We supply a toy brand that goes over its whole range with us every year. For next season it wants a table-top robot that plays music and dances: a two-legged astronaut with arms, about 50,000 a year. It plays from Bluetooth or a microSD card (15 × 11 × 1 mm), with about 3 W of sound. One obvious press on the front has to stop the dance. It should walk a few steps, lean onto one foot, turn its legs and raise either hand to head height, in time with a song at 120 beats a minute. The brand changes the trim colour each year and keeps the white body, so please allow for that.

Standing with its arms down it has to fit a box space 200 mm high, 130 wide and 95 deep, and weigh under 400 g. We need four hours of music on a charge, and a full charge within 3.5 hours from USB-C at 5 V and 2 A; leave room for a plug body of 12.35 × 6.5 mm. It lives indoors with children, so the battery must be out of reach without tools. They'll pick it up by a hand, a foot or the head and shake it; count on three times its own weight. When a drive fails, our returns bench should be able to change it without destroying any piece.

We're an ordinary toy factory: moulding, presses, cutting, painting, printing, welding and assembly lines in house, and the usual suppliers nearby for electronics, motors, batteries, castings, springs, turned parts, textiles and packaging.

# The design

## What the dance asks of the legs

I take 0.35 kg, or 3.43 N, for all loads; shaking makes that 10.3 N. All sizes are in mm, with x to the robot's left, y to its back and z up from the table.

To lift a foot, the body must lean over the other one. The hips stand 19 either side of the middle. I estimate the centre of mass at 90 high, 74 above an ankle axis at z = 16. The lean is then atan(19/74) = 14°, which raises the free foot by 38 × sin 14° = 9. An ankle range of ±28° leaves room for this and for dancing on the soles' edges.

So each leg gets two axes: a vertical one at the hip, which swings the foot forward, and a fore-and-aft one at the ankle, which tips the body. Each arm gets one axis at the shoulder. The elbow is fixed at 35°, so 145° of swing points the forearm straight up.

| Choice | Taken | Alternative | Why it loses |
|---|---|---|---|
| Leg | Hip and ankle | A driven knee as well | Two more servos starting add 2 × 0.55 A × 5.1 V / (0.9 × 3.3 V) = 1.9 A to a 7.5 A peak; the cell gives 9 A |
| Hip bearing | Sleeve on the torso floor | The servo's own bush | A sideways pull at the foot would all bear on a bush made for a light horn |
| Speaker | Backpack | Inside the torso | 11 remains between cell and rear wall; the speaker is 15 deep |
| Torso | One bell over an open frame | Front and rear halves | A seam shows down both sides, and leads are tucked in as it closes |

## Six small servos

All six drives are 9 g hobby servos: 0.16 N m at stall, 0.053 N m lasting, 600°/s unloaded.

- **Ankle:** a foot passes no more than the weight times the distance to its outer edge, 3.43 N × 30 mm = 0.103 N m. That is within stall but twice the lasting torque, so one-foot poses must be short. On both outer edges each ankle carries half, 0.051 N m.
- **Hip:** pivoting on one rubber sole takes about 0.8 × 3.43 N × 23 mm = 0.063 N m, again for moments only.
- **Shoulder:** an arm of about 9 g at 35 mm needs 0.003 N m. Raising it 145° in one beat of 0.5 s averages 290°/s.

## Keeping bending off the hip servo

The hip hub is a long acetal journal of 8, running in a sleeve that reaches 6.9 below the torso floor. With 10.3 N sideways at the sole, the sleeve's lower end takes about 10.3 × 59.9 / 7.4 = 83 N. Its root, 11.4 outside and 8 inside, sees about 5 MPa. The hub, hollowed to 4.4 for its screw, sees about 12 MPa. Even tripled for sharp roots, these 15 and 36 MPa stay below the strength of ABS, about 40 MPa, and of acetal, about 60 MPa. The servo turns the leg and takes only its axial load, such as the weight when standing.

A rib on the sleeve stops a leg turned by hand at ±37°, just past the driven ±35°.

At the ankle, an acetal hub turns in the leg's front wall and an acetal bush carries the rear. Both have a 9 mm square that sits in an open seat of the sole; ledges in the shoe close the seats. Toe and heel are alike, so one foot, turned round, serves both sides.

The shoes stand 11.4 apart. One hip turned alone brings them together at about 23°, so the controller limits combinations of hips and ankles. With flat soles, both hips turned together can use their full range.

## Stacking the torso

The hip servos end at z = 87.1. Above them lie the cell (88.8 to 98.8), its tape, a deck of 1.6 and the two shoulder servos back to back (from 100.9). One frame carries all of this and the main board behind the chest. It is screwed to the floor, so the servos and the cell can be plugged in and tried before the shell goes on.

The chest button works a switch on that board. Socket and card slot face down under the torso, in a bay of 27.5 × 7.2 that admits the plug body.

The speaker, 36 across, fires through the backpack's grille. A glued cover makes the backpack a closed box.

## Power and leads

Four hours at 1.65 W is 6.6 W h; a cell of 3.7 V and 1.8 A h holds 6.66. The servos have their own 5.1 V, 3.7 A step-up, against 6 × 0.55 = 3.3 A if all start together. It is off while charging, so the robot does not dance on the lead.

Each ankle lead turns under its servo, climbs the hollow leg and passes a curved slot 13.4 behind the hip axis. A slack loop takes the 8 mm it moves each way. The head's six cores pass a 9 × 4.5 hole in the fixed neck.

## Pieces, materials and processes

At 50,000 a year moulds suit nearly every made piece. Trim is separate from the body, so a new colour needs only new granules.

| Pieces | Material | Process | What it asks |
|---|---|---|---|
| Head halves, torso shell and floor, servo frame, neck, arm and leg halves, shoes | White ABS | Injection moulding | Walls mostly 1.5 to 2, draft; side cores for the shoulder bores |
| Chest panel, chest button, backpack, grille, ears, ear buttons, claws, knee pads, soles | Grey ABS | Injection moulding | Gates hidden where possible; chest panel drawn at 45° |
| Visor surround; pupils, light baffle, speaker cover | Dark grey; black ABS | Injection moulding | Opaque walls round the eye lamps |
| Button rim | ABS, chromed | Moulding, plating | Flange masked, so cement takes |
| Visor | Smoked PC | Injection moulding | Polished mould; gate trimmed flush |
| Eye diffuser | Acrylic | Injection moulding | Raised rings through the mask |
| Hip, leg and shoulder hubs, ankle bushes | Acetal | Injection moulding | Moulded splines; slides dry on ABS |
| Sole pads, key pads | Chloroprene rubber | Die cutting | Flat sheet |
| Cell tape, speaker gasket | Foam | Die cutting | Flat sheet |
| Touch plate | Copper | Stamping | Flat blank |
| Main and eye boards | FR4 | Etching, reflow | Keyed sockets |

Bought: servos, cell, speaker, three switches, 48 tapping screws of one size (2 × 7) and six M2 × 5 hub screws.

## Assembly and the returns bench

1. Screw the hip servos to the floor and close the legs round hubs and ankle servos.
2. Load the frame, screw it to the floor, plug in and test.
3. Lower the shell with its backpack and screw it from above.
4. Fit arms, feet, chest panel and neck.
5. Close the head round the neck's flange and stick in the face, which hides the head's screws.

A shoulder servo comes out by prising off face and chest panel and undoing screws. Hip and ankle servos need the leg opened as well. Screws under the knee pad would cost a pad each time, since its square barbs do not release. So the leg's two screws go in from behind, 6.2 either side of its middle and 5.5 below the pad's. Their heads show, 14 deep in open wells; the ankle lead climbs between these, and the pad's hooks lie above the screws. The foot comes off first: its screws are under the sole pad, which peels off and goes back on fresh adhesive.

## Check against the brief

| Target | Verdict |
|---|---|
| 200 × 130 × 95 | Met: 178 × 113 × 84 |
| Under 400 g | Met: specified 326 g; the pieces add up to an estimated 350 g, which leaves 50 g for the clutches and sensors still to come |
| Walk, lean, turn | Torque and range suffice for short poses; balance to be tested, as the steps are stored and nothing senses a fall |
| Hand to head height, 120 beats | Height met: claw tip at about z = 168. The arm needs 290°/s of 600; the legs' timing is to be tested |
| 3 W of sound | 3.5 W planned from 5 V × 0.8 A = 4 W; to be tested |
| Stop from the front | One press of the chest button, 17.2 × 11.8, has the controller stop the dance and cut the servo supply; to be tested |
| Four hours of music | Not shown. Just enough on paper at an average of 1.65 W, which is less than steady full volume takes, and only 1% is left for ageing; to be tested, and a larger cell or a lower volume limit must make up any shortfall. Steady dancing at 1.2 A gives 1.8 / 1.2 = 1.5 h |
| Charge in 3.5 h | 1.8 A h / 0.8 A = 2.25 h plus the taper; to be tested |
| Bluetooth | Not in the model yet: the main board needs a radio, and a place for its antenna away from cell and speaker |
| Card and USB-C plug | Met: 13 × 2.4 opening for the card; 0.35 free in front of and behind the plug body, if its corners are rounded |
| Battery behind tools | Met: inside the screwed torso |
| New trim colour | Met: the nine kinds of grey piece are moulded apart from the white ones |
| Shaken by a limb | Missed: 10.3 N across an arm's 63 mm reach is 0.65 N m against 0.16, and can strip the servo |
| Shaken by the head | Open: 10.3 N × 32 mm = 0.33 N m bends the neck's foot; its two screws and the 1.8 torso roof under them must be worked out for this, and the roof ribbed if it is too weak |
| Servo changed, nothing destroyed | Met: all that is in the way unscrews, prises off or peels off; a hip and an ankle servo are still to be changed on the bench |

The servos have no slip clutches, so a wrenched one can strip. The controller cuts the servo supply after a second of stall, which protects against a held limb but not a wrenched one. Held by a foot, the robot puts 10.3 N × 74 mm = 0.76 N m on the ankle. All six servos therefore need a slip clutch that gives between the ankle's 0.103 N m and the stall's 0.16 N m, at any angle and without losing the limb's position; they may grow dearer and longer.

There is no table-edge sensor either, so the robot can walk off and fall on a child. Infrared sensors under the torso must watch the table past toes and heels, and stop the robot at an edge.

The model below has no clutches, table-edge sensors or radio, and all three hold up its release. Next:

1. Get clutched servos from the supplier, and shake a robot by hand, foot and head.
2. Place the sensors, and try them on dark and shiny tables; place the radio and its antenna, and try Bluetooth with the robot closed.
3. Change a hip and an ankle servo on the bench.

design.py (build123d, millimetres) builds the pieces and their assembly, and ends with product, the parts list, where each made piece names the folder of its shop programs. Its other words: bodies: what moves as one, the first standing still; joins: how the copies of a body hold; joints: a tree, each at 0 in the pose drawn; cables: drawn only; order: each copy with the way it comes from, and how far; show: about six seconds of the product at work; yearly: how many are made in a year; spec: the ratings, loads, sizes and flows of such a product; aside: pushed off its place meanwhile; drives: what moves each axis; tools: tool points with their payload; balances: it walks, flies, swims or balances. Part 1 of 3:

FILE: design.py
"""Dancing speaker robot: a biped with two hips, two ankles and two shoulders. Left is the robot's left, +x."""

import math
from functools import cache
from itertools import accumulate

from build123d import *


# ---- Axes
HIP_X, HEM_Z = 19, 59
ANKLE_Z = 16
SHOULDER_Y, SHOULDER_Z = 2.3, 107
HIP_RANGE, ANKLE_RANGE, SHOULDER_RANGE = [-35, 35], [-28, 28], [-65, 145]
HIP_STOP = 37  # a leg that is turned by hand meets its stop here, before its lead is pinched

# ---- Mouldings
WALL, HEAD_WALL, LIMB_WALL, RIB = 1.8, 2, 1.5, 1.1
DRAFT, FINE_DRAFT, SHUT_OFF = 1, 0.6, 3  # degrees: outside; on ribs and in bores; where steel shuts on steel
PLAY = 0.1  # between mouldings that nest
GATE_ROOM = 0.6  # round the stub of a gate, which stands up to 0.5 proud

# ---- Head: about its centre, the seam at y = 0
HEAD_Z = 150
HEAD_HALF, HEAD_UP, HEAD_DOWN = 29.6, 28, 32
HEAD_FLAT = 27.65  # it stands on a flat this far under its centre
HEAD_FULL = 0.69  # fullness of the section at the seam: 0.55 is an ellipse, 1 nearly square
FACE_DOME = (-30.6, 0.62, 0.75, 0.62, 0.77, 0.62)  # depth; fullness along it, of the far sections, at the sides, above and below
REAR_DOME = (33.4, 0.6, 0.69, 0.72, 0.63, 0.63)
FACE, FACE_BEVEL = (26, 22.9, 0.76), 1.2  # the opening: half width, half height, fullness
VISOR, VISOR_Y, VISOR_BEVEL = (23, 21.8, 0.82), (-20.6, -23.1), 20  # its edge is bevelled; it meets the skin at these y, at the sides and above
BAND_HALF, BAND_RISE, STEP_BEVEL = 8.8, 0.5, 0.7  # the edges of band, cheeks and cuffs are bevelled
EYE_X, EYE_HALF, EYE_LEAN = 13, (6.1, 8.1), 15
EYE_RING = 1.2  # the glow round each pupil is a lit ring
HIGHLIGHTS = [(10.3, 4, 2.8), (12.9, 2.4, 1.6)]  # x, z, diameter
EAR_R, EAR_TIP, EAR_TIP_R = 12.3, 18, 3
EAR_FOOT_X, EAR_RIM_X, EAR_RIM_R, EAR_TOP_X = 29.8, 33.4, 9.2, 34.5
EAR_KEY_D = 15.6

# ---- Torso: side profiles (y, z) from the hem over the chest to the back
TORSO_HALF, TORSO_LEAN = 34.3, 0.8
CENTRE_PROFILE = [(-35.1, 55), (-34.4, 88), (-32.1, 111), (-32.4, 123.5), (10, 123.5), (27.4, 119), (28.9, 55)]
EDGE_PROFILE = [(-31.8, 55), (-30.7, 94), (-28.8, 102), (-27.1, 119.8), (10, 119.8), (26.4, 119.7), (27.9, 55)]
EDGE_X, APEX_Y, NAPE_R = 27, 4, 3.5
SIDE_ROUND = 5  # how far the edges of the sides roll in along x
SIDE_ROLL = (4, 4, 3.5, 3, 3, 7)  # and across each leg of the profile
ROOF_Z = 120.85
PANEL_T, PANEL_BEVEL, PANEL_END_Y = 1.45, 1, 22.8
# half its outline on the torso; the third and sixth points are rounded off
PANEL_EDGE = [(0, -34.5, 73.3), (15, -33.5, 73.3), (24.7, -31.7, 73.3), (25.1, -31, 84), (27.2, 15, 119.9), (27.3, 24, 119.6), (18, 24.5, 119.7), (0, 24.5, 119.8)]
BUTTON_Z, RIM, BUTTON = 103, (20, 14.6, 4.4), (17.2, 11.8, 3)  # width, height, corner
RIM_RISE, BUTTON_RISE = 1.95, 2.05  # over the torso's skin

# ---- Backpack
PACK_Z, PACK_W, PACK_H, PACK_Y, PACK_R = 89.5, 49.4, 52, 44.7, 5.5
CHEEK_RISE, CHEEK_HALF, CHEEK_Y, CHEEK_NOTCH = 0.5, 21.5, 40, (2.3, 10.5, 7.5)
GRILLE, GRILLE_Y, GRILLE_T = (43, 37.5, 2.5), 45.3, 1.4
GRILLE_PITCH, GRILLE_HOLE, GRILLE_ROWS = 3, 1.3, (14, 12)
GRILLE_GATE = (4, 1.4)  # on its back, at a long edge: wide, lap

# ---- Arm: rows along its centre line from the shoulder's top (distance, inner x, outer x, half depth)
ARM_TOP, ELBOW_Z, ELBOW, ELBOW_R, FOREARM = 118.3, 86, 35, 11, 29.7
ARM_ROWS = [(0, 28, 35.5, 2.6), (1, 26, 39.6, 5.2), (3, 25, 42.8, 7.4), (7, 26, 45.6, 8.9), (11, 28, 47.8, 9.3), (16, 32, 50.2, 9.3), (22, 36.1, 52.6, 9.3),
            (28, 38.3, 54.6, 9.3), (33, 39.3, 55.8, 9.1), (39, 39.5, 56.1, 8.7), (52, 39.5, 56.1, 8.1), (64, 39.5, 56.1, 8.1)]
ARM_FULL, ARM_FACE_X = 0.8, 34.4
CUFF, CUFF_SWELL = 7.5, 0.6  # its step before and behind
CUFF_RISE = 0.25  # at its sides, a higher step would lock the front half in its mould
EPAULETTE = ((34.4, 114.4), (45.5, 111.3), 0.3)  # its lower edge (x, z), and its rise
BADGE = ((39.8, 116.8), 25, 4.3, 0.65)  # centre (x, z), lean, radius, rise
CLAW_X, CLAW_W, CLAW_L, CLAW_T = 47.8, 14.8, 13.8, 11.3
THUMB, FINGER, PALM, GRIP = (4.4, 7.2), (9, 3), 3.9, 6

# ---- Leg, about the hip axis
LEG_HALF, LEG_DEEP, LEG_TOP, LEG_BOTTOM, LEG_R, LEG_TOE_R = 9.8, 17.6, 58.2, 8, 4.3, 5
KNEE_Z, KNEE_RISE, KNEE_Y, KNEE_R = 41.6, 1.1, 19.8, 7.5
KNEE_BAND, KNEE_OVAL = 3.3, (6, 6.9)  # half heights: the band; the oval, above and below
PAD, PAD_Y, PAD_CROWN = (7.3, 4, 0.9), 20.4, (19, 24)  # half width, half height, fullness; its front; the radii of its face

# ---- Foot, about the hip axis: rows (z, inner x, outer x, half length, inner corner, outer corner)
SOLE_Z = 3.8
SHOE_ROWS = [(3.8, -13.3, 29.9, 38.8, 9, 22), (8, -13.1, 29.5, 38.5, 9, 22), (12, -12.8, 28.8, 37.5, 9, 21.5), (14, -12.6, 28.2, 36.2, 8.8, 20.7),
             (16, -12.4, 27.3, 33.9, 8.2, 19),
             (18, -12.1, 26.2, 30.8, 7, 16.5), (20, -11.7, 24.7, 27.3, 5, 13), (22, -11, 22.5, 24.4, 3, 9.5), (23.3, -10.5, 20.7, 23.5, 2.2, 7.5),
             (24.7, -10.1, 18.6, 23.2, 1.8, 6)]
POCKET_X, POCKET_Y, POCKET_Z, POCKET_R = 16.4, 20.7, 5.6, 4

# ---- Screws: self-tapping 2 x 7 throughout, and ISO 7045 M2 x 5 with a nylon locking patch in the servos' brass outputs
SCREW_D, SCREW_L, HUB_SCREW_L = 2, 7, 5
PILOT, CLEAR, BOSS, WELL, WELL_BOSS, SEAT = 1.6, 2.3, 4.4, 4.3, 6.7, 1.6  # SEAT: plastic under a head
PILOT_DEEP = 7

# ---- 9 g servo, about its output: the ears' underside on z = 0, the long end at -x
SERVO_L, SERVO_W, SERVO_AX, SERVO_UP, SERVO_DOWN = 22.8, 12.2, 6.1, 6.8, 15.9
EARS_L, EAR_T, EAR_HOLES = 32.3, 2.5, (-19.2, 8.6)
COLLAR_D, COLLAR_Z, GEAR_D, GEAR_X = 11.6, 10.8, 5.6, -6.6
SPLINE_D, SPLINE_ROOT, SPLINE_TEETH, SPLINE_Z, SPLINE_TAP = 4.8, 4.4, 21, 13.8, 4.5
LEAD_Z, CORE_D = -11.9, 0.8  # where its three cores leave the case
HIP_SERVO_Z, SHOULDER_SERVO_X, ANKLE_SERVO_Y = 71.2, 17.5, -3.1

# ---- Hubs, from the end that faces the servo
HUB_GAP, HUB_WEB = 0.5, 1.4
HUB_D, HUB_SQUARE, HUB_NECK, HUB_L = 8, 9, 3.4, 6
GATE_FLAT = 2.8  # across a corner of the ankle's hub and bush, where their seats leave room for the gate's stub
HIP_NECK, HIP_RUN = 9.6, 0.2  # the hip hub's journal, and its play in the floor's sleeve
SLEEVE_D, SLEEVE_Z = 11.4, 52.1  # the sleeve reaches down into the leg, and covers the dark hub in the gap under the hem
STOP_RIB = (2, 4)  # on the sleeve: thick, long
SHOULDER_D, SHOULDER_NOSE = 14, (7.4, 2.2)  # nose: across, long
SHOULDER_WALL, SPIGOT_FLATS, SPIGOT_L, ARM_SCREW_X = 2, 11.6, 5.4, 37.1  # an arm is pushed on its hub's spigot, and screwed from the armpit
RUN, SHOULDER_RUN = 0.25, 0.6  # on diameter; the servo's own bush carries the arm, and the torso's bore takes knocks
STUB_D, STUB_CORE, STUB_END_Y = 5, 2.4, 20.2  # the ankle's rear journal
BUSH_Y = 17.8

# ---- Inside the feet and legs
SOLE_LOW, SOLE_FLOOR, SOLE_LIP, TREAD_T, TREAD_IN = 0.3, 1.6, 1.4, 1, 2.5
FOOT_SCREWS, FOOT_SEAT_Z = [(x, y) for x in (-4, 11) for y in (-28, 28)], 2.7
UPRIGHT, UPRIGHT_TOP = (20, 17.7, 20.55), 20.4  # width, inner and outer y
LEDGE = (12, 18.3, 20.6, 1.6)  # width, inner y, underside, thickness
LID_Z = LEG_TOP - LIMB_WALL
LEG_SCREW = (6.2, 36.1)  # x, z: driven from behind, over the ankle servo and under the pad's hooks
KNEE_WELL_X, PAD_SEAT_Y = 3.3, 18
HOOK, HOOK_BACK, BARB = (1.9, 1.3, 12.4), 1.85, (0.8, 2)  # the pad's hooks: wide, thick, long; their backs from the middle of their wells; barbs: high, long
SNAP_ROOM = 0.28  # past the barbs of a seated pad; hook and well scatter by 0.27 at worst
PAD_GATE = (1.5, 0.6)  # under the pad's lower edge: wide, thick
LEG_RIB_Z, LEG_PIN = 29, (7.7, 21, 1.4, 2)  # pins: x, z, diameter, length
LEAD_R, LEAD_SLOT = 13.4, 3.4  # the ankle lead leaves the leg this far behind the hip axis
LEAD_RISE_Y = 14.2  # it turns under its servo and climbs behind it

# ---- Inside the torso
FLOOR_STEP, FLOOR_GAP, FLOOR_END_Y = 0.9, 0.3, 27.3  # the floor seats on the frame's posts alone; its gate lies on a flat at the rear
FLOOR_RIB_X, FLOOR_RIB_Y, FLOOR_RIB_H, FLOOR_SEAT_Z = 29.6, 8.2, 6, 60.9
HIP_RIB_H, NEST = 3, 1.4  # ribs round the hips' sleeves; how far a post enters its socket
POST_X, POST_YS, POST_D, POST_CORE = 28.3, (-21.6, 19.8), 6, 3.6
ROOF_SCREWS, ROOF_SEAT_Z = [(s * x, y) for s in (1, -1) for x, y in ((6.5, -17.2), (22, 16))], 116.4  # sunk under the chest panel
DECK_Z, DECK_T, DECK_HALF, DECK_REAR = 100.9, 1.6, 28, 17.3
TOWER, TOWER_Z, TOWER_RIB_H = (6, 4.5), 110.3, 4.5
CELL, CELL_Y, CELL_BOARD, CELL_ROOM = (52, 34, 10), -1.5, 4, 0.55  # 103450 pouch
TAPE, TAPE_X, FENCE = (12, 24, 0.5), 13, (46, 8, 9)  # the cell's fences: long, short, high
WINDOW, WINDOW_LEAN = (22.3, 77, 6, -21.5), 2.5  # behind the chest panel: half width, sill, corner, rear edge
PANEL_PEG, PANEL_PEGS = (2.4, 3.2), [(15, -32.4, 79.8), (22.3, -24.1, 109.4)]  # they enter the window at its sill and upper corners
MAIN_Y, MAIN_HALF, MAIN_TOP, MAIN_CORNER, BOARD_T = -22.5, 25, 107.5, (8, 9.5), 1.2
MAIN_SCREWS, BOARD_LIFT = [(-12.9, 104), (12.9, 104)], 0.2  # the main board hangs on the frame, just clear of the floor
USB_X, USB_PORT = -5, (9.8, 4.2, 1.7)  # USB-C receptacle 8.94 x 3.26; the last is its middle over the board
CARD_X, CARD_PORT = 8, (13, 2.4, 1)  # microSD card 11 x 1
PORT_BAY, PORT_BAY_X = (27.5, 7.2, 0.8), 2  # sunk for the USB-C plug's body of 12.35 x 6.5, and for a fingertip at the card
SOCKETS = {"left hip": (7.1, 85), "left shoulder": (0, 85), "right hip": (-7.1, 85), "left ankle": (7.1, 77.9), "right shoulder": (0, 77.9),
           "right ankle": (-7.1, 77.9), "cell": (0, 72.3)}  # JST SH, and Micro-Fit for the cell: (x, z) on the main board's back
FRONT_SOCKETS = {"speaker": (5.7, 83.9), "head": (14.8, 83.9)}  # JST SH, in the chest window
HARNESS_PITCH = 0.7  # of the head harness's cores; they fan out to the 1 mm of its plugs
HARNESS_X, HARNESS_Y = 16.6, 19.6  # the shoulders' leads pass down behind the cell, beside the speaker's cup
SWITCH = (6, 3.5, 3.5, 5)  # chest switch: body, its height, plunger, whole height
KEY_TRAVEL, KEY_PLUNGER, KEY_FLANGE = 0.25, 2.6, 1.1
KEY_FLOAT, KEY_STROKE = 0.35, 0.7  # a button may stand this much further out; after its stroke it lands on its board
KEY_PAD, KEY_STOP = (3.5, 1.5), (6.5, 2.6)  # a rubber pad limits the force on each switch; the chest button's stops: x, wide
NECK, NECK_FLANGE = (22, 19, 4), 2.5
NECK_SCREWS, NECK_WAY = [(-5.5, -1.2), (5.5, -1.2)], (9, 4.5, 4.2)  # the harness's way: width, depth, y
NECK_PINS, NECK_PIN = [(-7, 3.5), (7, 3.5)], (2.2, 3.2)  # dowels: diameter, length
PACK_SCREWS, PACK_PAD_Y = [(x, PACK_Z + z) for x in (-19.3, 19.3) for z in (-8, 8)], 25.3
SPEAKER_D, SPEAKER_Y, SPEAKER_TRAY, SPEAKER_DEEP, MAGNET_D, SPEAKER_PITCH = 36, 36.2, 7, 15, 22, 29
SPEAKER_SHEET, SPEAKER_RIM, SOUND_D = 0.8, 2, 31
GASKET_D, GASKET_WEB, GASKET_T, GASKET_SQUEEZED = 36.6, 3, 2, 1.35
PACK_WALL_Y = GRILLE_Y - GRILLE_T - LIMB_WALL
COVER_Y, COVER_T, COVER_LEDGE = 28.9, 1.2, 1.15  # the cover shuts the backpack behind the speaker, and leaves this much of its wall
COVER_GATE = (4.5, 0.45)  # room in that wall for the stub of the cover's gate: wide, deep
CUP_D, CUP_Y, CUP_DRAFT, CUP_KEY = 28.8, 19.5, 3, (12, 18.4)  # its cup over the magnet; the key over the tags: wide, reach
TAGS_Z, CUP_LEAD = PACK_Z + MAGNET_D / 2 + 3, (4.4, 1.4)  # the lead's hole is sealed with hot-melt adhesive

# ---- Inside the arms and head
ARM_PINS, ARM_PIN = [(46, 98), (CLAW_X, 75)], (1.8, 2.5)  # (x, z); diameter, length
CUFF_END, STEM, STEM_HEAD = 1.4, 3, (8, 1.5)
FACE_SEAT_Y, FACE_WALL = -15.5, 1.7
FACE_GATE = (3, 1.2)  # on the surround's rear rim, at the chin: wide, lap
HEAD_LIP = (1, 0.9, 1.3)  # under the skin, thick, long
HEAD_SCREWS, HEAD_BOSS_Y = [(x, z) for x in (-13.5, 13.5) for z in (-17.2, 17.2)], 11
VISOR_T, MASK_DEEP, DIFFUSER_DEEP = 1.45, 2.8, 4.1  # under the face's skin
EYE_BOARD, EYE_BOARD_Y, EYE_SCREW_Z, EYE_POST_D, BAFFLE_END_Y = (49, 27, 4), 0.9, 10.5, 5.1, -1.5
DIFFUSER, BAFFLE = (43.6, 21.5, 8), (47, 25, 10)  # width, height, corner
PUPIL_GATE = (EYE_X - 0.8, 1.5)  # on a pupil's upper edge: x, wide
BAFFLE_ROOT = 0.6  # radius between its tubes and its flange
EYE_SOCKET, TOUCH_PAD = (0, -2.5), (5, 11.5)  # (x, z) on the eye board
EAR_SPIGOT, EAR_SPIGOT_X, EAR_LIP = 20.6, 27, 1.5
EAR_HOOK, EAR_HOOK_X = (6, 1.2, 1), 25.8  # two hooks lie behind the wall of the head's front half: wide, reach, thick
EAR_RELIEF = (28.2, 82)  # the head's front half slides under the ear's rim: least x, radius
EAR_SWITCH, EAR_SWITCH_X = (3.5, 4.7, 1.65, 1), 22.6  # body: deep, wide, high; plunger
EAR_PLUNGER_X = EAR_SWITCH_X + EAR_SWITCH[0] / 2 + EAR_SWITCH[3]
TOUCH, TOUCH_AT, TOUCH_LEAN, TOUCH_HOLE = (11, 8, 0.2), (0, -6, 24.9), 2, 3.5


# ======================================================================== Sections and sculpted bodies

def tan(degrees):
    return math.tan(math.radians(degrees))


def block(x0, x1, y0, y1, z0, z1):
    return Solid.make_box(abs(x1 - x0), abs(y1 - y0), abs(z1 - z0), Plane((min(x0, x1), min(y0, y1), min(z0, z1))))


def rod(at, way, d, length, draft=0.5):
    """A round boss or hole: d across at `at`, growing by the draft along `way`."""
    plane = Plane(at, z_dir=way)
    return Solid.make_cone(d / 2, d / 2 + length * tan(draft), length, plane) if draft else Solid.make_cylinder(d / 2, length, plane)


def oval(half, up, down, full, centre=(0, 0)):
    """A closed section in XY of four arcs, from an ellipse (full = 0.55) to a rounded square (1)."""
    x, y = centre
    return Wire([Edge.make_bezier(*[(x + u, y + v) for u, v in ((a, 0), (a, full * b), (full * a, b), (0, b))[::way]])
                 for a, b, way in ((half, up, 1), (-half, up, -1), (-half, -down, 1), (half, -down, -1))])


def rounded(points, radii):
    """A polygon in XY with a radius at each corner (0 leaves it sharp)."""
    points, turns = [Vector(p) for p in points], []
    for k, (p, r) in enumerate(zip(points, radii)):
        a, b = (points[k - 1] - p).normalized(), (points[(k + 1) % len(points)] - p).normalized()
        half = math.radians(a.get_angle(b)) / 2
        turns.append([p + a * (r / math.tan(half)), p + (a + b).normalized() * (r / math.sin(half) - r), p + b * (r / math.tan(half))] if r else [p])
    edges = []
    for k, turn in enumerate(turns):
        edges += [Edge.make_three_point_arc(*turn)] if len(turn) > 1 else []
        edges.append(Edge.make_line(turn[-1], turns[(k + 1) % len(turns)][0]))
    return Wire(edges)


def oblong(w, h, r=0.0, centre=(0, 0)):
    x, y = centre
    return rounded([(x - w / 2, y - h / 2), (x + w / 2, y - h / 2), (x + w / 2, y + h / 2), (x - w / 2, y + h / 2)], [r] * 4)


def prism(plane, outline, start, end):
    """An outline on a plane, extruded between two distances along its normal."""
    return Solid.extrude(plane.offset(start) * Face(outline), plane.z_dir * (end - start))


def drafted(plane, w, h, r, length, draft=DRAFT):
    """A rib, boss or pocket of w by h on a plane, narrowing by the draft along its normal."""
    less = 2 * abs(length) * tan(draft)
    return Solid.make_loft([plane * oblong(w, h, r), plane.offset(length) * oblong(w - less, h - less, r and max(r - less / 2, 0.1))], ruled=True)


def skinned(*runs):
    """One solid from lofts that follow each other."""
    sides = [f for run in runs for f in Shell.make_loft(run).faces()]
    solid = Solid(Shell([*sides, Face(runs[0][0]), Face(runs[-1][-1])]))
    return solid.fix()


def even(rows, count):
    """Rows at even steps, on curves that pass through the given ones and never overshoot them."""
    steps = [math.hypot(b[0] - a[0], max(abs(v - u) for u, v in zip(a[1:4], b[1:4]))) for a, b in zip(rows, rows[1:])]
    rates = [[(v - u) / h for u, v in zip(a, b)] for a, b, h in zip(rows, rows[1:], steps)]
    slopes = [rates[0], *([2 * p * q / (p + q) if p * q > 0 else 0 for p, q in zip(a, b)] for a, b in zip(rates, rates[1:])), rates[-1]]
    starts, out = [0, *accumulate(steps)], []
    for i in range(count):
        s = i * starts[-1] / (count - 1)
        k = max(j for j in range(len(steps)) if starts[j] <= s)
        t, h = (s - starts[k]) / steps[k], steps[k]
        out.append([(1 + 2 * t) * (1 - t) ** 2 * a + t * (1 - t) ** 2 * h * p + t * t * (3 - 2 * t) * b + t * t * (t - 1) * h * q
                    for a, b, p, q in zip(rows[k], rows[k + 1], slopes[k], slopes[k + 1])])
    return out


def bezier(values, t):
    return sum(math.comb(len(values) - 1, k) * (1 - t) ** (len(values) - 1 - k) * t ** k * v for k, v in enumerate(values))


def inset(points, depths):
    """An open polygon with each leg moved to its right by its own depth."""
    legs = [(Vector(b) - Vector(a)).normalized() for a, b in zip(points, points[1:])]
    rights = [Vector(v.Y, -v.X) for v in legs]
    out = [Vector(points[0]) + Vector(depths[0], 0)]
    for p, n, m, s, t in zip(points[1:-1], rights, rights[1:], depths, depths[1:]):
        turn = n.X * m.Y - n.Y * m.X
        out.append(Vector(p) + (Vector(s * m.Y - t * n.Y, t * n.X - s * m.X) / turn if abs(turn) > 0.5 else (n * s + m * t) / (1 + n.dot(m))))
    return [*out, Vector(points[-1]) - Vector(depths[-1], 0)]


@cache
def head_dome(dome, depth=0.0, past=0.0, level=False):
    """The front or rear half of the head, `depth` under its skin and `past` beyond the seam; `level` makes it the same above as below."""
    deep, along, far, *fulls = dome
    way, rings = math.copysign(1, deep), []
    for t in [0.985 * k / 10 for k in range(11)]:
        y = (abs(deep) - depth + past) * bezier((0, along, 1, 1), t) - past
        half, up, down = [(r - depth) * bezier((1, 0.982, full, 0), t) for r, full in zip((HEAD_HALF, HEAD_UP, HEAD_DOWN), fulls)]
        rings.append(Plane.XZ.offset(-way * y) * oval(half, down if level else up, down, bezier((HEAD_FULL, HEAD_FULL, 2 * far - HEAD_FULL, far), t)))
    return Solid.make_loft(rings)


@cache
def head_body(dome, depth=0.0, past=0.0):
    """The same on its flat, which rises by the draft away from the seam."""
    floor = Plane((0, 0, depth - HEAD_FLAT), z_dir=(0, -math.copysign(tan(0.6), dome[0]), 1))
    return head_dome(dome, depth, past).split(floor, Keep.TOP)


def torso_section(x, depth, roll=0.0):
    share = (x / EDGE_X) ** 2
    cage = [(c[0] + (e[0] - c[0]) * share, c[1] + (e[1] - c[1]) * share) for c, e in zip(CENTRE_PROFILE, EDGE_PROFILE)]
    hem, belly, chest, neck, ridge, nape, tail = inset(cage, [depth + (r - depth) * roll for r in SIDE_ROLL])
    apex, r = Vector(APEX_Y, ridge.Y), max(NAPE_R - 0.7 * depth, 1.5)
    before, after = nape + (ridge - nape).normalized() * r, nape + (tail - nape).normalized() * r
    lean = lambda p: Vector(x * (1 - (p.Y - HEM_Z) * tan(TORSO_LEAN) / TORSO_HALF), p.X, p.Y)
    runs = [(hem, belly, chest, neck, apex), (apex, ridge, before), (before, nape, after), (after, tail), (tail, hem)]
    return Wire([Edge.make_bezier(*map(lean, run)) for run in runs])


@cache
def torso_body(depth=0.0):
    """The torso, `depth` under its skin: crowned from side to side, rolled in at both sides, flat under the head. It runs on below the hem."""
    start, turns = TORSO_HALF - SIDE_ROUND, [math.radians(88 * k / 5) for k in range(6)]
    side = [(start + (SIDE_ROUND - depth) * math.sin(a), 1 - math.cos(a)) for a in turns]
    body = skinned([torso_section(-x, depth, roll) for x, roll in side[::-1]], [torso_section(start * k / 2, depth) for k in range(-2, 3)],
                   [torso_section(x, depth, roll) for x, roll in side])
    return body.split(Plane.XY.offset(ROOF_Z - depth), Keep.BOTTOM)


PANEL_PLANE = Plane((0, 0, 0), x_dir=(1, 0, 0), z_dir=(0, -1, 1))  # the chest panel is drawn, moulded and fitted along its normal


def panel_outline():
    halves = []
    for side in (1, -1):
        a, b, c, d, e, f, g, h = [Vector(side * p[0], PANEL_PLANE.to_local_coords(Vector(p)).Y) for p in PANEL_EDGE]
        runs = [(a, Vector(b.X / 2, a.Y), b), (b, b + (c - b) * 0.75, d + (c - d) * 0.75, d), (d, d + (d - c), e + (e - f), e), (e, f, g), (g, Vector(g.X / 2, h.Y), h)]
        halves += [Edge.make_bezier(*run) for run in runs]
    return Wire(halves)


def arm_plane(s):
    """The section plane at a distance along the arm's centre line: x across, y to the back, z up the arm."""
    straight, arc = ARM_TOP - ELBOW_Z - ELBOW_R * tan(ELBOW / 2), ELBOW_R * math.radians(ELBOW)
    a, beyond = min(max(s - straight, 0), arc) / ELBOW_R, max(s - straight - arc, 0)
    y = SHOULDER_Y - ELBOW_R * (1 - math.cos(a)) - beyond * math.sin(a)
    z = ARM_TOP - min(s, straight) - ELBOW_R * math.sin(a) - beyond * math.cos(a)
    return Plane((0, y, z), x_dir=(1, 0, 0), z_dir=(0, math.sin(a), math.cos(a)))


WRIST_S = ARM_TOP - ELBOW_Z - 2 * ELBOW_R * tan(ELBOW / 2) + ELBOW_R * math.radians(ELBOW) + FOREARM
WRIST = arm_plane(WRIST_S)


def arm_section(x0, x1, half, side):
    """The front (-1) or rear (1) half of a section; its sides lean in from the seam."""
    x, a = (x0 + x1) / 2, (x1 - x0) / 2
    arcs = [[(x + w * a, 0), (x + w * (a - ARM_FULL * half * tan(1.5)), side * ARM_FULL * half), (x + w * ARM_FULL * a, side * half),
             (x, side * half)][::w] for w in (1, -1)]
    return [Edge.make_bezier(*arc) for arc in arcs]


@cache
def arm_body(side, depth=0.0, past=0.0):
    """One half of the left arm, `depth` under its skin and `past` beyond the seam. It runs on beyond the wrist and into the torso."""
    rings = []
    for s, x0, x1, half in even(ARM_ROWS, 22):
        plane = arm_plane(s + depth * max(1 - s / 9, 0))
        x0, x1 = x0 + 1.08 * depth, x1 - 1.08 * depth
        ring = Wire([*arm_section(x0, x1, half - depth + past, side), Edge.make_line((x0, 0), (x1, 0))])
        rings.append(plane * Pos(0, -side * past) * ring)
    return Solid.make_loft(rings)


@cache
def shoe_body(depth=0.0):
    """The left shoe, `depth` under its skin; the inner ones run on below the sole's top."""
    rows, rings = even(SHOE_ROWS, 15), []
    for k, (z, x0, x1, half, r0, r1) in enumerate(rows):
        a, b = rows[max(k - 2, 0)], rows[min(k + 2, len(rows) - 1)]
        t0, t1, t = [depth * math.hypot(1, (b[i] - a[i]) / (b[0] - a[0])) for i in (1, 2, 3)]
        x0, x1, half, r0, r1 = x0 + t0, x1 - t1, half - t, max(r0 - depth, 1), r1 - depth
        rings.append(Pos(0, 0, z - (k == 0) * depth / 2) * rounded([(x0, -half), (x1, -half), (x1, half), (x0, half)], [r0, r1, r1, r0]))
    return Solid.make_loft(rings)


def spline_outline(more=0.0):
    """The 21-tooth, 4.8 mm spline of a 9 g servo."""
    radii = [SPLINE_D / 2 + more, SPLINE_ROOT / 2 + more] * SPLINE_TEETH
    return Wire.make_polygon([Vector(r, 0).rotate(Axis.Z, 180 * k / SPLINE_TEETH) for k, r in enumerate(radii)])


def pilot(at, way, length=PILOT_DEEP):
    return rod(at, way, PILOT, length, -0.5)


def above(z):
    return Plane.XY.offset(z)


def facing(side, y=0.0, z=0.0, x=0.0):
    """A plane that looks to the front (-1) or rear (1), with +z up."""
    return Plane((x, y, z), x_dir=(-side, 0, 0), z_dir=(0, side, 0))


# ======================================================================== Bought parts

def servo_case(ears):
    middle = SERVO_AX - SERVO_L / 2
    with BuildPart() as case:
        with BuildSketch(above(-SERVO_DOWN)):
            with Locations((middle, 0)):
                RectangleRounded(SERVO_L, SERVO_W, 0.6)
        extrude(amount=SERVO_UP + SERVO_DOWN)
        with BuildSketch(above(SERVO_UP)):
            Circle(COLLAR_D / 2)
            with Locations((GEAR_X, 0)):
                Circle(GEAR_D / 2)
        extrude(amount=COLLAR_Z - SERVO_UP)
        if ears:
            with BuildSketch():
                with Locations((middle, 0)):
                    RectangleRounded(EARS_L, SERVO_W, 1)
                with Locations(*[(x, 0) for x in EAR_HOLES]):
                    Circle(SCREW_D / 2, mode=Mode.SUBTRACT)
            extrude(amount=EAR_T)
        with Locations((0, 0, COLLAR_Z)):
            Hole(SPLINE_D / 2 + 0.05, 4)
    return case.part


def make_servo():
    return servo_case(ears=True)


def make_ankle_servo():
    return servo_case(ears=False)


def make_servo_output():
    with BuildPart() as output:
        with BuildSketch(above(COLLAR_Z - 3.95)):
            Circle(SPLINE_D / 2)
        extrude(amount=4.15)
        add(prism(Plane.XY, spline_outline(), COLLAR_Z, SPLINE_Z))
        with Locations((0, 0, SPLINE_Z)):
            Hole(SCREW_D / 2, SPLINE_TAP)
    return output.part


def screw(length, head, high, point):
    r = SCREW_D / 2
    with BuildPart() as part:
        with BuildSketch(Plane.XZ):
            Polygon((0, -length), (r - point[0], -length), (r, point[1] - length), (r, 0), (head / 2, 0), (head / 2, 0.5 * high),
                    (0.33 * head, high), (0, high), align=None)
        revolve(axis=Axis.Z)
        with BuildSketch(above(high)):  # cross recess
            Rectangle(0.5 * head, 0.45)
            Rectangle(0.45, 0.5 * head)
        extrude(amount=-0.9, mode=Mode.SUBTRACT)
    return part.part


def make_screw():
    return screw(SCREW_L, 3.8, 1.66, (0.8, 1.6))


def make_hub_screw():
    return screw(HUB_SCREW_L, 4, 1.6, (0.25, 0.25))


def make_cell():
    long, wide, thick = CELL
    with BuildPart() as cell:
        with Locations((-CELL_BOARD / 2, 0, thick / 2)):
            Box(long - CELL_BOARD, wide, thick)
        fillet(cell.edges().filter_by(Axis.X), 0.3 * thick)
        with Locations((long / 2 - CELL_BOARD / 2, 0, thick / 2)):  # protection board under tape
            Box(CELL_BOARD, wide - 1.5, 3.6)
    return cell.part


SPEAKER_EARS = [(x * SPEAKER_PITCH / 2, y * SPEAKER_PITCH / 2) for x in (-1, 1) for y in (-1, 1)]


def make_speaker():
    rim, base, t = SOUND_D / 2 + 1, MAGNET_D / 2, SPEAKER_SHEET
    with BuildPart() as frame:
        with BuildSketch(Plane.XZ):  # pressed basket and magnet pot
            Polygon((0, -SPEAKER_DEEP), (base - 1, -SPEAKER_DEEP), (base, 1 - SPEAKER_DEEP), (base, -SPEAKER_TRAY), (base + 1, -SPEAKER_TRAY), (rim + t, 0), (rim, 0),
                    (base + 1 - t / 2, t - SPEAKER_TRAY), (0, t - SPEAKER_TRAY), align=None)
        revolve(axis=Axis.Z)
        with PolarLocations(rim - 2, 4, start_angle=45):  # windows behind the cone
            with Locations((0, 0, -SPEAKER_TRAY / 2)):
                Box(8, 12, SPEAKER_TRAY / 2, mode=Mode.SUBTRACT)
        with BuildSketch():
            Circle(SPEAKER_D / 2)
            for angle in (45, -45):
                SlotCenterToCenter(SPEAKER_PITCH * math.sqrt(2), 5.2, rotation=angle)
            Circle(rim, mode=Mode.SUBTRACT)
            with Locations(*SPEAKER_EARS):
                Circle(CLEAR / 2, mode=Mode.SUBTRACT)
        extrude(amount=t)
        with Locations((0, -base - 3, 1.5 - SPEAKER_TRAY)):  # terminal strip
            Box(9, 3, 1)
    return frame.part


def make_speaker_cone():
    edge, cap, low, t = SOUND_D / 2 - 0.2, 5.5, 3 - SPEAKER_TRAY, SPEAKER_SHEET
    with BuildPart() as cone:
        with BuildSketch(Plane.XZ):  # card ring, roll, cone and dust cap
            with BuildLine():
                for z in (t, t + 0.4):
                    ThreePointArc((edge, z), (edge - 1.5, z + 1), (edge - 3, z))
                    Line((edge - 3, z), (cap, low + z))
                    ThreePointArc((cap, low + z), (cap / 2, low + z + 1.4), (0, low + z + 1.9))
                Polyline((edge, t), (SPEAKER_D / 2, t), (SPEAKER_D / 2, SPEAKER_RIM), (edge + 0.5, SPEAKER_RIM), (edge + 0.5, t + 0.4), (edge, t + 0.4))
                Line((0, low + t + 1.9), (0, low + t + 2.3))
            make_face()
        revolve(axis=Axis.Z)
    return cone.part


def make_chest_switch():
    side, high, plunger = SWITCH[:3]
    with BuildPart() as body:
        Box(side, side, high, align=(Align.CENTER, Align.CENTER, Align.MIN))
        with GridLocations(0, 4.5, 1, 2):  # terminals
            Box(side + 3, 0.7, 0.3, align=(Align.CENTER, Align.CENTER, Align.MIN))
        with Locations((0, 0, high)):
            Hole(plunger / 2 + 0.05, 1 + KEY_TRAVEL)
    return body.part


def make_chest_plunger():
    high, plunger, whole = SWITCH[1:]
    with BuildPart() as key:
        with BuildSketch(above(high - 1)):
            Circle(plunger / 2)
        extrude(amount=whole - high + 1)
    return key.part


def make_ear_switch():
    deep, wide, high = EAR_SWITCH[:3]
    with BuildPart() as body:
        Box(deep, wide, high, align=(Align.CENTER, Align.CENTER, Align.MIN))
        with GridLocations(1.7, 0, 2, 1):  # terminals
            Box(0.6, wide + 1.7, 0.15, align=(Align.CENTER, Align.CENTER, Align.MIN))
        with Locations((deep / 2, 0, high / 2)):
            Box(2 * (1 + KEY_TRAVEL), 2.7, 1.1, mode=Mode.SUBTRACT)
    return body.part


def make_ear_plunger():
    deep, _, high, out = EAR_SWITCH
    with BuildPart() as key:
        with Locations((deep / 2 + (out - 1) / 2, 0, high / 2)):
            Box(1 + out, 2.6, 1)
    return key.part


# ======================================================================== Hubs

SOCKET_DEEP = SPLINE_Z - COLLAR_Z - HUB_GAP
SHOULDER_HUB_X = SHOULDER_SERVO_X + COLLAR_Z + HUB_GAP
SPIGOT_AT = ARM_FACE_X - SHOULDER_HUB_X
HUB_HEAD = HUB_L - HUB_NECK


def hub_bore(length):
    """Spline socket with its lead-in, the screw's hole, and the room for its head."""
    with BuildPart() as bore:
        add(prism(Plane.XY, spline_outline(), 0, SOCKET_DEEP))
        Cone(SPLINE_D / 2 + 0.2, SPLINE_ROOT / 2 - 0.1, 0.5, align=(Align.CENTER, Align.CENTER, Align.MIN))
        Cylinder(CLEAR / 2, length, align=(Align.CENTER, Align.CENTER, Align.MIN))
        add(rod((0, 0, SOCKET_DEEP + HUB_WEB), (0, 0, 1), WELL, length))
    return bore.part


def hub_square(flat=0.0):
    with BuildSketch() as square:
        RectangleRounded(HUB_SQUARE, HUB_SQUARE, 0.8)
        if flat:
            with Locations((-HUB_SQUARE / 2, -HUB_SQUARE / 2)):
                Rectangle(flat, flat, rotation=45, mode=Mode.SUBTRACT)
    return square.sketch


def square_hub(neck, flat=0.0):
    with BuildPart() as hub:
        add(rod((0, 0, neck), (0, 0, -1), HUB_D, neck, -FINE_DRAFT))
        chamfer(hub.edges().group_by(Axis.Z)[0], 0.3)
        with BuildSketch(above(neck)):
            add(hub_square(flat))
        extrude(amount=HUB_HEAD)
        add(hub_bore(neck + HUB_HEAD), mode=Mode.SUBTRACT)
    return hub.part


def make_leg_hub():
    return square_hub(HUB_NECK, GATE_FLAT)


def make_hip_hub():
    return square_hub(HIP_NECK)


def make_ankle_bush():
    with BuildPart() as bush:
        with BuildSketch():
            add(hub_square(GATE_FLAT))
            Circle((STUB_D + RUN) / 2, mode=Mode.SUBTRACT)
        extrude(amount=HUB_HEAD)
    return bush.part


def spigot_outline(more=0.0):
    with BuildSketch() as spigot:
        Circle(SHOULDER_D / 2 + more)
        Rectangle(SPIGOT_FLATS + 2 * more, 2 * SHOULDER_D, mode=Mode.INTERSECT)
    return spigot.sketch


def arm_screw_pilot():
    return pilot((0, -SHOULDER_D / 2 - 0.5, ARM_SCREW_X - SHOULDER_HUB_X), (0, 1, 0), SHOULDER_D / 2)


def make_shoulder_hub():
    """The arm's screw enters it from -y."""
    (nose, reach), end, floor = SHOULDER_NOSE, SPIGOT_AT + SPIGOT_L, SOCKET_DEEP + HUB_WEB
    with BuildPart() as hub:
        with BuildSketch():
            Circle(nose / 2)
        extrude(amount=reach)
        add(rod((0, 0, SPIGOT_AT), (0, 0, -1), SHOULDER_D, SPIGOT_AT - reach, -FINE_DRAFT))
        chamfer(hub.edges().filter_by_position(Axis.Z, reach, reach).sort_by(SortBy.LENGTH)[-1], 0.3)
        extrude(above(SPIGOT_AT) * spigot_outline(), SPIGOT_L, taper=FINE_DRAFT)
        chamfer(hub.edges().group_by(Axis.Z)[-1], 0.4)
        with BuildSketch(above(floor)):  # cored out round the boss of that screw
            add(spigot_outline(-SHOULDER_WALL))
            with Locations((0, -(WELL + SHOULDER_D) / 2 - PLAY)):
                Rectangle(BOSS - 0.6, SHOULDER_D, mode=Mode.SUBTRACT)
        extrude(amount=end - floor, taper=-FINE_DRAFT, mode=Mode.SUBTRACT)
        add([hub_bore(floor), arm_screw_pilot()], mode=Mode.SUBTRACT)
    return hub.part


# ======================================================================== Foot: toe and heel are alike, so one foot turned round serves both sides

def sole_outline(less=0.0):
    _, x0, x1, half, r0, r1 = SHOE_ROWS[0]
    x0, x1, half = x0 + less, x1 - less, half - less
    return rounded([(x0, -half), (x1, -half), (x1, half), (x0, half)], [r - less for r in (r0, r1, r1, r0)])


def shoe_pocket(more=0.0, lean=FINE_DRAFT, low=POCKET_Z):
    """The opening for the leg, open to the inner side; `more` gives the outside of its wall."""
    ring = lambda z, g: above(z) * oblong(50, 2 * (POCKET_Y + g), POCKET_R + g, (POCKET_X + g - 25, 0))
    return Solid.make_loft([ring(low, more), ring(low + 25, more + 25 * tan(lean))], ruled=True)


def upright_way(side, more=0.0):
    """The slot through the shoe's floor for an upright of the sole, `more` deeper into the wall; the steel that forms it also forms the ledge's underside."""
    ring = lambda z, w, y0, y1: above(z) * oblong(w, y1 + more - y0, 0, (0, side * (y0 + y1 + more) / 2))
    return Solid.make_loft([ring(SOLE_Z - 1, UPRIGHT[0] + 0.6, UPRIGHT[1] - 0.35, POCKET_Y),
                            ring(LEDGE[2], UPRIGHT[0] - 1.4, LEDGE[1], POCKET_Y - 0.2)], ruled=True)


def make_shoe():
    wide, edge, low, thick = LEDGE
    pocket = shoe_pocket()
    with BuildPart() as shoe:
        with BuildPart(mode=Mode.PRIVATE) as room:
            add(shoe_body(LIMB_WALL))
            add(shoe_pocket(LIMB_WALL - 0.1, low=0), mode=Mode.SUBTRACT)
            fillet([e for e in room.edges(Select.NEW) if e.center().Z > SOLE_Z], LIMB_WALL / 2)  # where the pocket's wall meets the dome
        add(shoe_body())
        add([room.part, pocket.fillet(LIMB_WALL / 2, pocket.edges().group_by(Axis.Z)[0])], mode=Mode.SUBTRACT)
        add([upright_way(side, 0.7).split(above(POCKET_Z - 0.5), Keep.TOP) for side in (-1, 1)])  # flats behind the uprights
        add([upright_way(side) for side in (-1, 1)], mode=Mode.SUBTRACT)
        add([block(-wide / 2, wide / 2, side * edge, side * (POCKET_Y + 0.8), low, low + thick) for side in (-1, 1)])  # ledges over hub and bush
        boss_z = FOOT_SEAT_Z + SEAT
        add([rod((x, y, boss_z), (0, 0, 1), BOSS - 0.2, 20, FINE_DRAFT) & shoe_body(LIMB_WALL / 2) for x, y in FOOT_SCREWS])
        add([pilot((x, y, boss_z), (0, 0, 1), 10) for x, y in FOOT_SCREWS], mode=Mode.SUBTRACT)
    return shoe.part


def make_sole():
    wide, y0, y1 = UPRIGHT
    inner, outer = SHOE_ROWS[0][1:3]
    floor, seat = TREAD_T + SOLE_FLOOR, ANKLE_Z - HUB_SQUARE / 2
    with BuildPart() as sole:
        extrude(above(SOLE_Z) * Face(sole_outline()), SOLE_Z - SOLE_LOW, dir=(0, 0, -1), taper=1.5 * DRAFT)
        fillet(sole.edges().group_by(Axis.Z)[0], 0.6)
        add(prism(Plane.XY, sole_outline(TREAD_IN - 0.2), 0, TREAD_T), mode=Mode.SUBTRACT)
        add(prism(Plane.XY, sole_outline(LIMB_WALL + 0.25), floor, SOLE_Z + SOLE_LIP) - shoe_pocket(1.5 * LIMB_WALL + PLAY, 0, SOLE_Z))  # lip inside the shoe
        add(prism(Plane.XY, sole_outline(LIMB_WALL + 0.25 + RIB), floor, SOLE_Z + SOLE_LIP), mode=Mode.SUBTRACT)
        with BuildSketch(above(floor)):  # ribs under the shoe's floor
            Rectangle(RIB, 2 * y1)
            with Locations(((inner + outer) / 2, 0)):
                Rectangle(outer - inner - 2 * LIMB_WALL - 0.2, RIB)
        extrude(amount=SOLE_Z - floor)
        for side in (-1, 1):
            ring = lambda z, w, a, b: above(z) * oblong(w, b - a, 0, (0, side * (a + b) / 2))
            add(block(inner + LIMB_WALL, wide / 2, side * y0, side * y1, floor, SOLE_Z))  # an upright's foot runs into the rim
            add(Solid.make_loft([ring(SOLE_Z, wide, y0, y1), ring(UPRIGHT_TOP, wide - 2.2, y0 + 0.18, y1 - 0.18)], ruled=True))
        with BuildSketch(Plane.XZ):  # square seats for hub and bush, with a lead-in
            a, b = HUB_SQUARE / 2 + 0.02, HUB_SQUARE / 2 + 0.11
            Polygon((-a, seat), (a, seat), (b, UPRIGHT_TOP - 0.5), (b + 0.5, UPRIGHT_TOP), (-b - 0.5, UPRIGHT_TOP), (-b, UPRIGHT_TOP - 0.5), align=None)
        extrude(amount=y1 + 1, both=True, mode=Mode.SUBTRACT)
        add([rod((x, y, FOOT_SEAT_Z + SEAT), (0, 0, -1), WELL_BOSS, SEAT + 0.5) for x, y in FOOT_SCREWS])
        fillet(sole.edges().filter_by_position(Axis.Z, floor - 0.01, floor + 0.01), SOLE_FLOOR / 2)  # roots of rim, ribs, bosses and uprights
        add([rod((x, y, FOOT_SEAT_Z), (0, 0, -1), WELL, 3) + rod((x, y, 0), (0, 0, 1), CLEAR, 6, 0) for x, y in FOOT_SCREWS], mode=Mode.SUBTRACT)
    return sole.part


def make_sole_pad():
    with BuildPart() as pad:
        extrude(Face(sole_outline(TREAD_IN)), TREAD_T, dir=(0, 0, 1))
    return pad.part


# ======================================================================== Leg: side is -1 for the front half, 1 for the rear

HIP_HUB_Z = HIP_SERVO_Z - COLLAR_Z - HUB_GAP
HIP_SQUARE_Z = HIP_HUB_Z - HIP_NECK - HUB_HEAD / 2
SLEEVE_WAY = SLEEVE_D / 2 + 0.2
STOP_Y = (SLEEVE_WAY - STOP_RIB[0] / 2) / math.sin(math.radians(HIP_STOP))  # the middle of the stop rib's round end
CASE_REAR = ANKLE_SERVO_Y + SERVO_DOWN + 0.05

@cache
def leg_body(side, top, depth=0.0, deep=LEG_DEEP, r=LEG_R):
    half, low = LEG_HALF - depth, LEG_BOTTOM + depth
    with BuildPart() as body:
        outline = rounded([(-half, low), (half, low), (half, top), (-half, top)], [LEG_TOE_R - depth] * 2 + [0, 0])
        extrude(facing(side) * Face(outline), deep - depth, dir=(0, side, 0), taper=FINE_DRAFT)
        end = body.faces().sort_by(Axis.Y)[-(side > 0)]
        fillet(end.edges().sort_by(Axis.Z)[:-1], r - depth)
    return body.part


def knee(side):
    """The band round the leg; in front it swells to an oval round the pad."""
    deep, r = (KNEE_Y, KNEE_R) if side < 0 else (LEG_DEEP + KNEE_RISE, LEG_R + KNEE_RISE)
    at = lambda y: facing(side, side * y, KNEE_Z)
    half = LEG_HALF + KNEE_RISE
    with BuildPart() as swelling:
        add(drafted(at(0), 2 * half, 20, 0, deep, FINE_DRAFT))
        fillet(swelling.edges().filter_by_position(Axis.Y, side * deep - 0.1, side * deep + 0.1).sort_by(SortBy.LENGTH)[:2], r)
    bevelled = lambda h: Wire.make_polygon([(x, z * w) for w in (1, -1) for x, z in (((-half - 1, h - 1.4), (-LEG_HALF, h), (LEG_HALF, h), (half + 1, h - 1.4))[::w])])
    outline = Solid.make_loft([at(0) * bevelled(KNEE_BAND), at(21) * bevelled(KNEE_BAND - 0.25)], ruled=True)
    if side < 0:
        outline += Solid.make_loft([at(y) * oval(LEG_HALF + 0.4 - less, *[h - less for h in KNEE_OVAL], 0.68)
                                for y, less in ((8, 0), (LEG_DEEP - 0.4, 0.15), (21, 1.6))], ruled=True)
    return swelling.part & outline


def pad_outline(more=0.0):
    return oval(PAD[0] + more, PAD[1] + more, PAD[1] + more, PAD[2], (0, KNEE_Z))


def sleeve_way(end):
    """The opening in the leg's top for the floor's sleeve, as far back as `end`. The sleeve's rib stops on its flanks."""
    flank = Wire.make_polygon([(-SLEEVE_WAY, 0), (SLEEVE_WAY, 0), (SLEEVE_WAY, end), (-SLEEVE_WAY, end)])
    return rod((0, 0, SLEEVE_Z + 1), (0, 0, 1), 2 * SLEEVE_WAY, 10, 0) + prism(above(SLEEVE_Z + 1), flank, 0, 10)


def leg_half(side, top):
    inside = LEG_DEEP - LIMB_WALL
    case_front, case_top = ANKLE_SERVO_Y - SERVO_UP, ANKLE_Z + SERVO_L - SERVO_AX
    pin_z, shelf = LEG_PIN[1], SLEEVE_Z - 0.2 - LIMB_WALL / 2
    within = leg_body(side, top - LIMB_WALL / 2, LIMB_WALL / 2)
    with BuildPart() as half:
        add([leg_body(side, top), knee(side)])
        add(leg_body(side, top - LIMB_WALL, LIMB_WALL), mode=Mode.SUBTRACT)
        ribs = [drafted(facing(side, side * LEG_DEEP, z), w, t + 2 * LEG_DEEP * tan(FINE_DRAFT), 0, -LEG_DEEP, FINE_DRAFT)
                for z, w, t in ((LEG_RIB_Z, 2 * LEG_HALF, RIB - 0.2), (pin_z, 2 * LEG_HALF, 3), (HIP_SQUARE_Z, HUB_SQUARE + 3, HUB_HEAD + 2 * RIB + 0.2),
                                (shelf, 2 * LEG_HALF, LIMB_WALL))]
        add([rib & within for rib in ribs])
        add(drafted(facing(side, 0, pin_z + 4), SERVO_W + 0.35, 14, 0, inside if side < 0 else CASE_REAR, FINE_DRAFT), mode=Mode.SUBTRACT)  # the servo's pocket
        add(drafted(facing(side, 0, HIP_SQUARE_Z), HUB_SQUARE + 0.14, HUB_HEAD + 0.14, 0, inside - 1, FINE_DRAFT), mode=Mode.SUBTRACT)  # the hip hub's pocket
        add(rod((0, 0, HIP_SQUARE_Z), (0, 0, 1), HUB_D + 0.05, 4, 0), mode=Mode.SUBTRACT)
        if side < 0:
            add(drafted(facing(1, -inside - 0.5, LEG_RIB_Z), SERVO_W + 2, RIB - 0.1, 0, inside + 0.45 + case_front, FINE_DRAFT) & within)  # stop for the servo's top
            add(drafted(facing(1, -LEG_DEEP, case_top + 0.7), 2 * LEG_HALF, RIB + 0.2, 0, LEG_DEEP, FINE_DRAFT) & within)  # shelf over its end
    return half.part


def hook_window(side):
    """A barb of the knee pad catches on the end of this slot in its hook's well."""
    wide, _, long = HOOK
    catch = PAD_SEAT_Y - long + SNAP_ROOM
    ring = lambda y, x, w: facing(1, y, KNEE_Z) * oblong(WELL_BOSS / 2 + 0.5 - x, w, 0, (-side * (KNEE_WELL_X + (WELL_BOSS / 2 + 0.5 + x) / 2), 0))
    near = HOOK_BACK - (catch - SEAT) * tan(SHUT_OFF)
    return Solid.make_loft([ring(-catch, HOOK_BACK, wide + 0.3), ring(-SEAT, near, wide + 0.4), ring(0, near, wide + 0.45)], ruled=True)


def make_leg_front():
    pin_x, pin_z, pin_d, pin_l = LEG_PIN
    with BuildPart() as leg:
        add(leg_half(-1, LEG_TOP))
        add(leg_body(1, LEG_TOP).split(Plane((0, 0, LID_Z), z_dir=(0, -tan(FINE_DRAFT), 1)), Keep.TOP))  # its top reaches over the rear half
        add(sleeve_way(LEG_DEEP + 1), mode=Mode.SUBTRACT)
        add(rod((0, -LEG_DEEP + 1, ANKLE_Z), (0, 1, 0), HUB_D + 2.8, 2, 0))
        add(rod((0, -LEG_DEEP - 1, ANKLE_Z), (0, 1, 0), HUB_D + RUN, 5, 0), mode=Mode.SUBTRACT)  # bearing of the ankle hub
        for side in (-1, 1):
            at = (side * KNEE_WELL_X, 0, KNEE_Z)
            add(rod(at, (0, -1, 0), WELL_BOSS, LEG_DEEP - 1, FINE_DRAFT))  # round a hook of the knee pad
            add(drafted(facing(-1, 0, LEG_SCREW[1], side * LEG_SCREW[0]), BOSS, BOSS + 1, 0, LEG_DEEP, -FINE_DRAFT) & leg_body(-1, LEG_TOP, LIMB_WALL / 2))
            add(rod((side * pin_x, 0, pin_z), (0, 1, 0), pin_d, pin_l, 0))
        for side in (-1, 1):
            at = Vector(side * KNEE_WELL_X, 0, KNEE_Z)
            add([rod(at - (0, SEAT, 0), (0, -1, 0), WELL, 20, FINE_DRAFT), hook_window(side)], mode=Mode.SUBTRACT)
            add(pilot((side * LEG_SCREW[0], 0, LEG_SCREW[1]), (0, -1, 0), 13), mode=Mode.SUBTRACT)
        add(prism(Plane.XZ, pad_outline(PLAY), PAD_SEAT_Y, 22), mode=Mode.SUBTRACT)
    return leg.part


def lead_ways():
    """Slots for the ankle lead: its bend under the servo and its way up through the ribs; its way past the hip hub and out of the top."""
    half = LEAD_SLOT / 2
    slot = lambda end: Wire.make_polygon([(-half - end * tan(SHUT_OFF), 0), (half + end * tan(SHUT_OFF), 0), (half, end), (-half, end)])
    return [prism(Plane.XY, slot(LEAD_RISE_Y + 1), LEG_BOTTOM - 2, LEG_RIB_Z + 2), prism(Plane.XY, slot(LEAD_R + half), HIP_SQUARE_Z - 4, LEG_TOP + 2)]


def stop_way():
    return sleeve_way(STOP_Y + STOP_RIB[0] / 2 + 0.5)


def make_leg_rear():
    pin_x, pin_z, pin_d, pin_l = LEG_PIN
    inside = LEG_DEEP - LIMB_WALL
    with BuildPart() as leg:
        add(leg_half(1, LID_Z - 0.05))
        add(leg_body(1, LEG_TOP) & drafted(facing(1, STOP_Y, LEG_TOP), 2 * (SLEEVE_WAY - PLAY), 3 * LIMB_WALL, 0, 12, FINE_DRAFT))  # tongue in the front half's top
        add([stop_way(), *lead_ways()], mode=Mode.SUBTRACT)
        for side in (-1, 1):  # stops for the servo's bottom, either side of its lead
            add(drafted(facing(-1, inside + 0.5, ANKLE_Z, side * LEAD_SLOT), RIB, STUB_D, 0, inside + 0.5 - CASE_REAR, FINE_DRAFT))
        add(rod((0, inside + 0.5, ANKLE_Z), (0, 1, 0), STUB_D, STUB_END_Y - inside - 0.5, -FINE_DRAFT))  # journal, in line with the servo's output
        chamfer(leg.edges().group_by(Axis.Y)[-1], 0.3)
        add(rod((0, CASE_REAR, ANKLE_Z), (0, 1, 0), STUB_CORE, STUB_END_Y - RIB - CASE_REAR, -FINE_DRAFT), mode=Mode.SUBTRACT)
        for side in (-1, 1):
            at = Vector(side * LEG_SCREW[0], 0, LEG_SCREW[1])
            add(rod(at, (0, 1, 0), WELL_BOSS - 0.4, LEG_DEEP, FINE_DRAFT) & leg_body(1, LEG_TOP, LIMB_WALL / 2))  # clear of the servo's end
            add([rod(at + (0, SEAT, 0), (0, 1, 0), WELL, 20, FINE_DRAFT), rod(at, (0, 1, 0), CLEAR, 2, 0),
                 rod((side * pin_x, 0, pin_z), (0, 1, 0), pin_d + 0.1, pin_l + 0.5, 0)], mode=Mode.SUBTRACT)
    return leg.part


def pad_gate_pocket():
    """The pad's gate is sunk in its back, where the leg's recess hides it."""
    wide, thick = PAD_GATE
    return drafted(facing(-1, -PAD_SEAT_Y, KNEE_Z - PAD[1]), wide + 4 * GATE_ROOM, 2 * GATE_ROOM, 0, thick + GATE_ROOM, SHUT_OFF)


def make_knee_pad():
    """Its square barbs do not let go; the leg is opened from behind, and the pad stays on."""
    wide, high = PAD_CROWN
    (hook_w, thick, long), (barb, ramp) = HOOK, BARB
    back, catch = KNEE_WELL_X + HOOK_BACK, long - PAD_SEAT_Y
    with BuildPart() as pad:
        with BuildSketch(Plane.YZ):
            with Locations((high - PAD_Y, KNEE_Z)):
                Circle(high)
            split(bisect_by=Plane.YZ.offset(-PAD_SEAT_Y + 1), keep=Keep.BOTTOM)
        revolve(axis=Axis((0, wide - PAD_Y, 0), (0, 0, 1)), revolution_arc=360)
        add(prism(Plane.XZ, pad_outline(), PAD_SEAT_Y, 22), mode=Mode.INTERSECT)
        with BuildSketch(above(KNEE_Z)):  # hooks, in their wells
            Polygon((back - thick, -PAD_SEAT_Y), (back, -PAD_SEAT_Y), (back, catch), (back + barb, catch), (back + barb, catch + 0.5),
                    (back - 0.2, catch + ramp), (back - thick + 0.3, catch + ramp), align=None)
            mirror(about=Plane.YZ)
        hooks = extrude(amount=hook_w, both=True, mode=Mode.PRIVATE)
        add(hooks & drafted(facing(1, -PAD_SEAT_Y, KNEE_Z), 2 * PAD[0], hook_w + 0.15, 0, long + ramp, FINE_DRAFT))
        add(pad_gate_pocket(), mode=Mode.SUBTRACT)
    return pad.part


# ======================================================================== Torso

FLOOR_Z = HEM_Z + WALL
COLLAR_TOP = ROOF_Z + PANEL_T
NECK_UNDER = HEAD_Z - HEAD_FLAT + HEAD_WALL + 0.17
TOWERS = [(side * (SHOULDER_SERVO_X - TOWER[0] / 2), SHOULDER_Y + y) for side in (1, -1) for y in EAR_HOLES]
HIP_SCREWS = [(side * HIP_X, y) for side in (1, -1) for y in EAR_HOLES]
POSTS = [(side * POST_X, y) for side in (1, -1) for y in POST_YS]
POST_Z, DECK_UNDER = FLOOR_SEAT_Z + SEAT, DECK_Z - DECK_T
MAIN_FACE = MAIN_Y - BOARD_T
CELL_Z = DECK_UNDER - TAPE[2] - CELL[2]


def pack_seat(x, z):
    """Where a backpack screw bears on its pad inside the torso."""
    return Vector(x, PACK_PAD_Y - (z - PACK_SCREWS[0][1]) * tan(FINE_DRAFT), z)


def chest_window():
    half, sill, r, rear = WINDOW
    top = half + 50 * tan(WINDOW_LEAN)
    window = prism(Plane.XZ, rounded([(-half, sill), (half, sill), (top, sill + 50), (-top, sill + 50)], [r, r, 0, 0]), 15, 40)
    return window.split(Plane((0, rear, ROOF_Z), z_dir=(0, -1, tan(SHUT_OFF))), Keep.TOP)


def cup_outline(more=0.0):
    wide, reach = CUP_KEY
    with BuildSketch() as cup:
        with Locations((0, PACK_Z)):
            Circle(CUP_D / 2 + more)
            RectangleRounded(wide + 2 * more, reach + more, 2.5 + more, align=(Align.CENTER, Align.MIN))
        fillet([v for v in cup.vertices() if PACK_Z + wide / 2 < v.Y < PACK_Z + CUP_D / 2 + more], 2.5 - more)  # the key's roots
    return cup.sketch


def back_holes():
    """The keyed cup of the speaker's cover, which places the backpack, and the backpack's screws pass the back."""
    with BuildPart() as holes:
        with BuildSketch(facing(1, PACK_PAD_Y - 2)):
            add(cup_outline(PLAY / 2))
            with Locations(*PACK_SCREWS):
                Circle(CLEAR / 2)
        extrude(amount=8)
    return holes.part
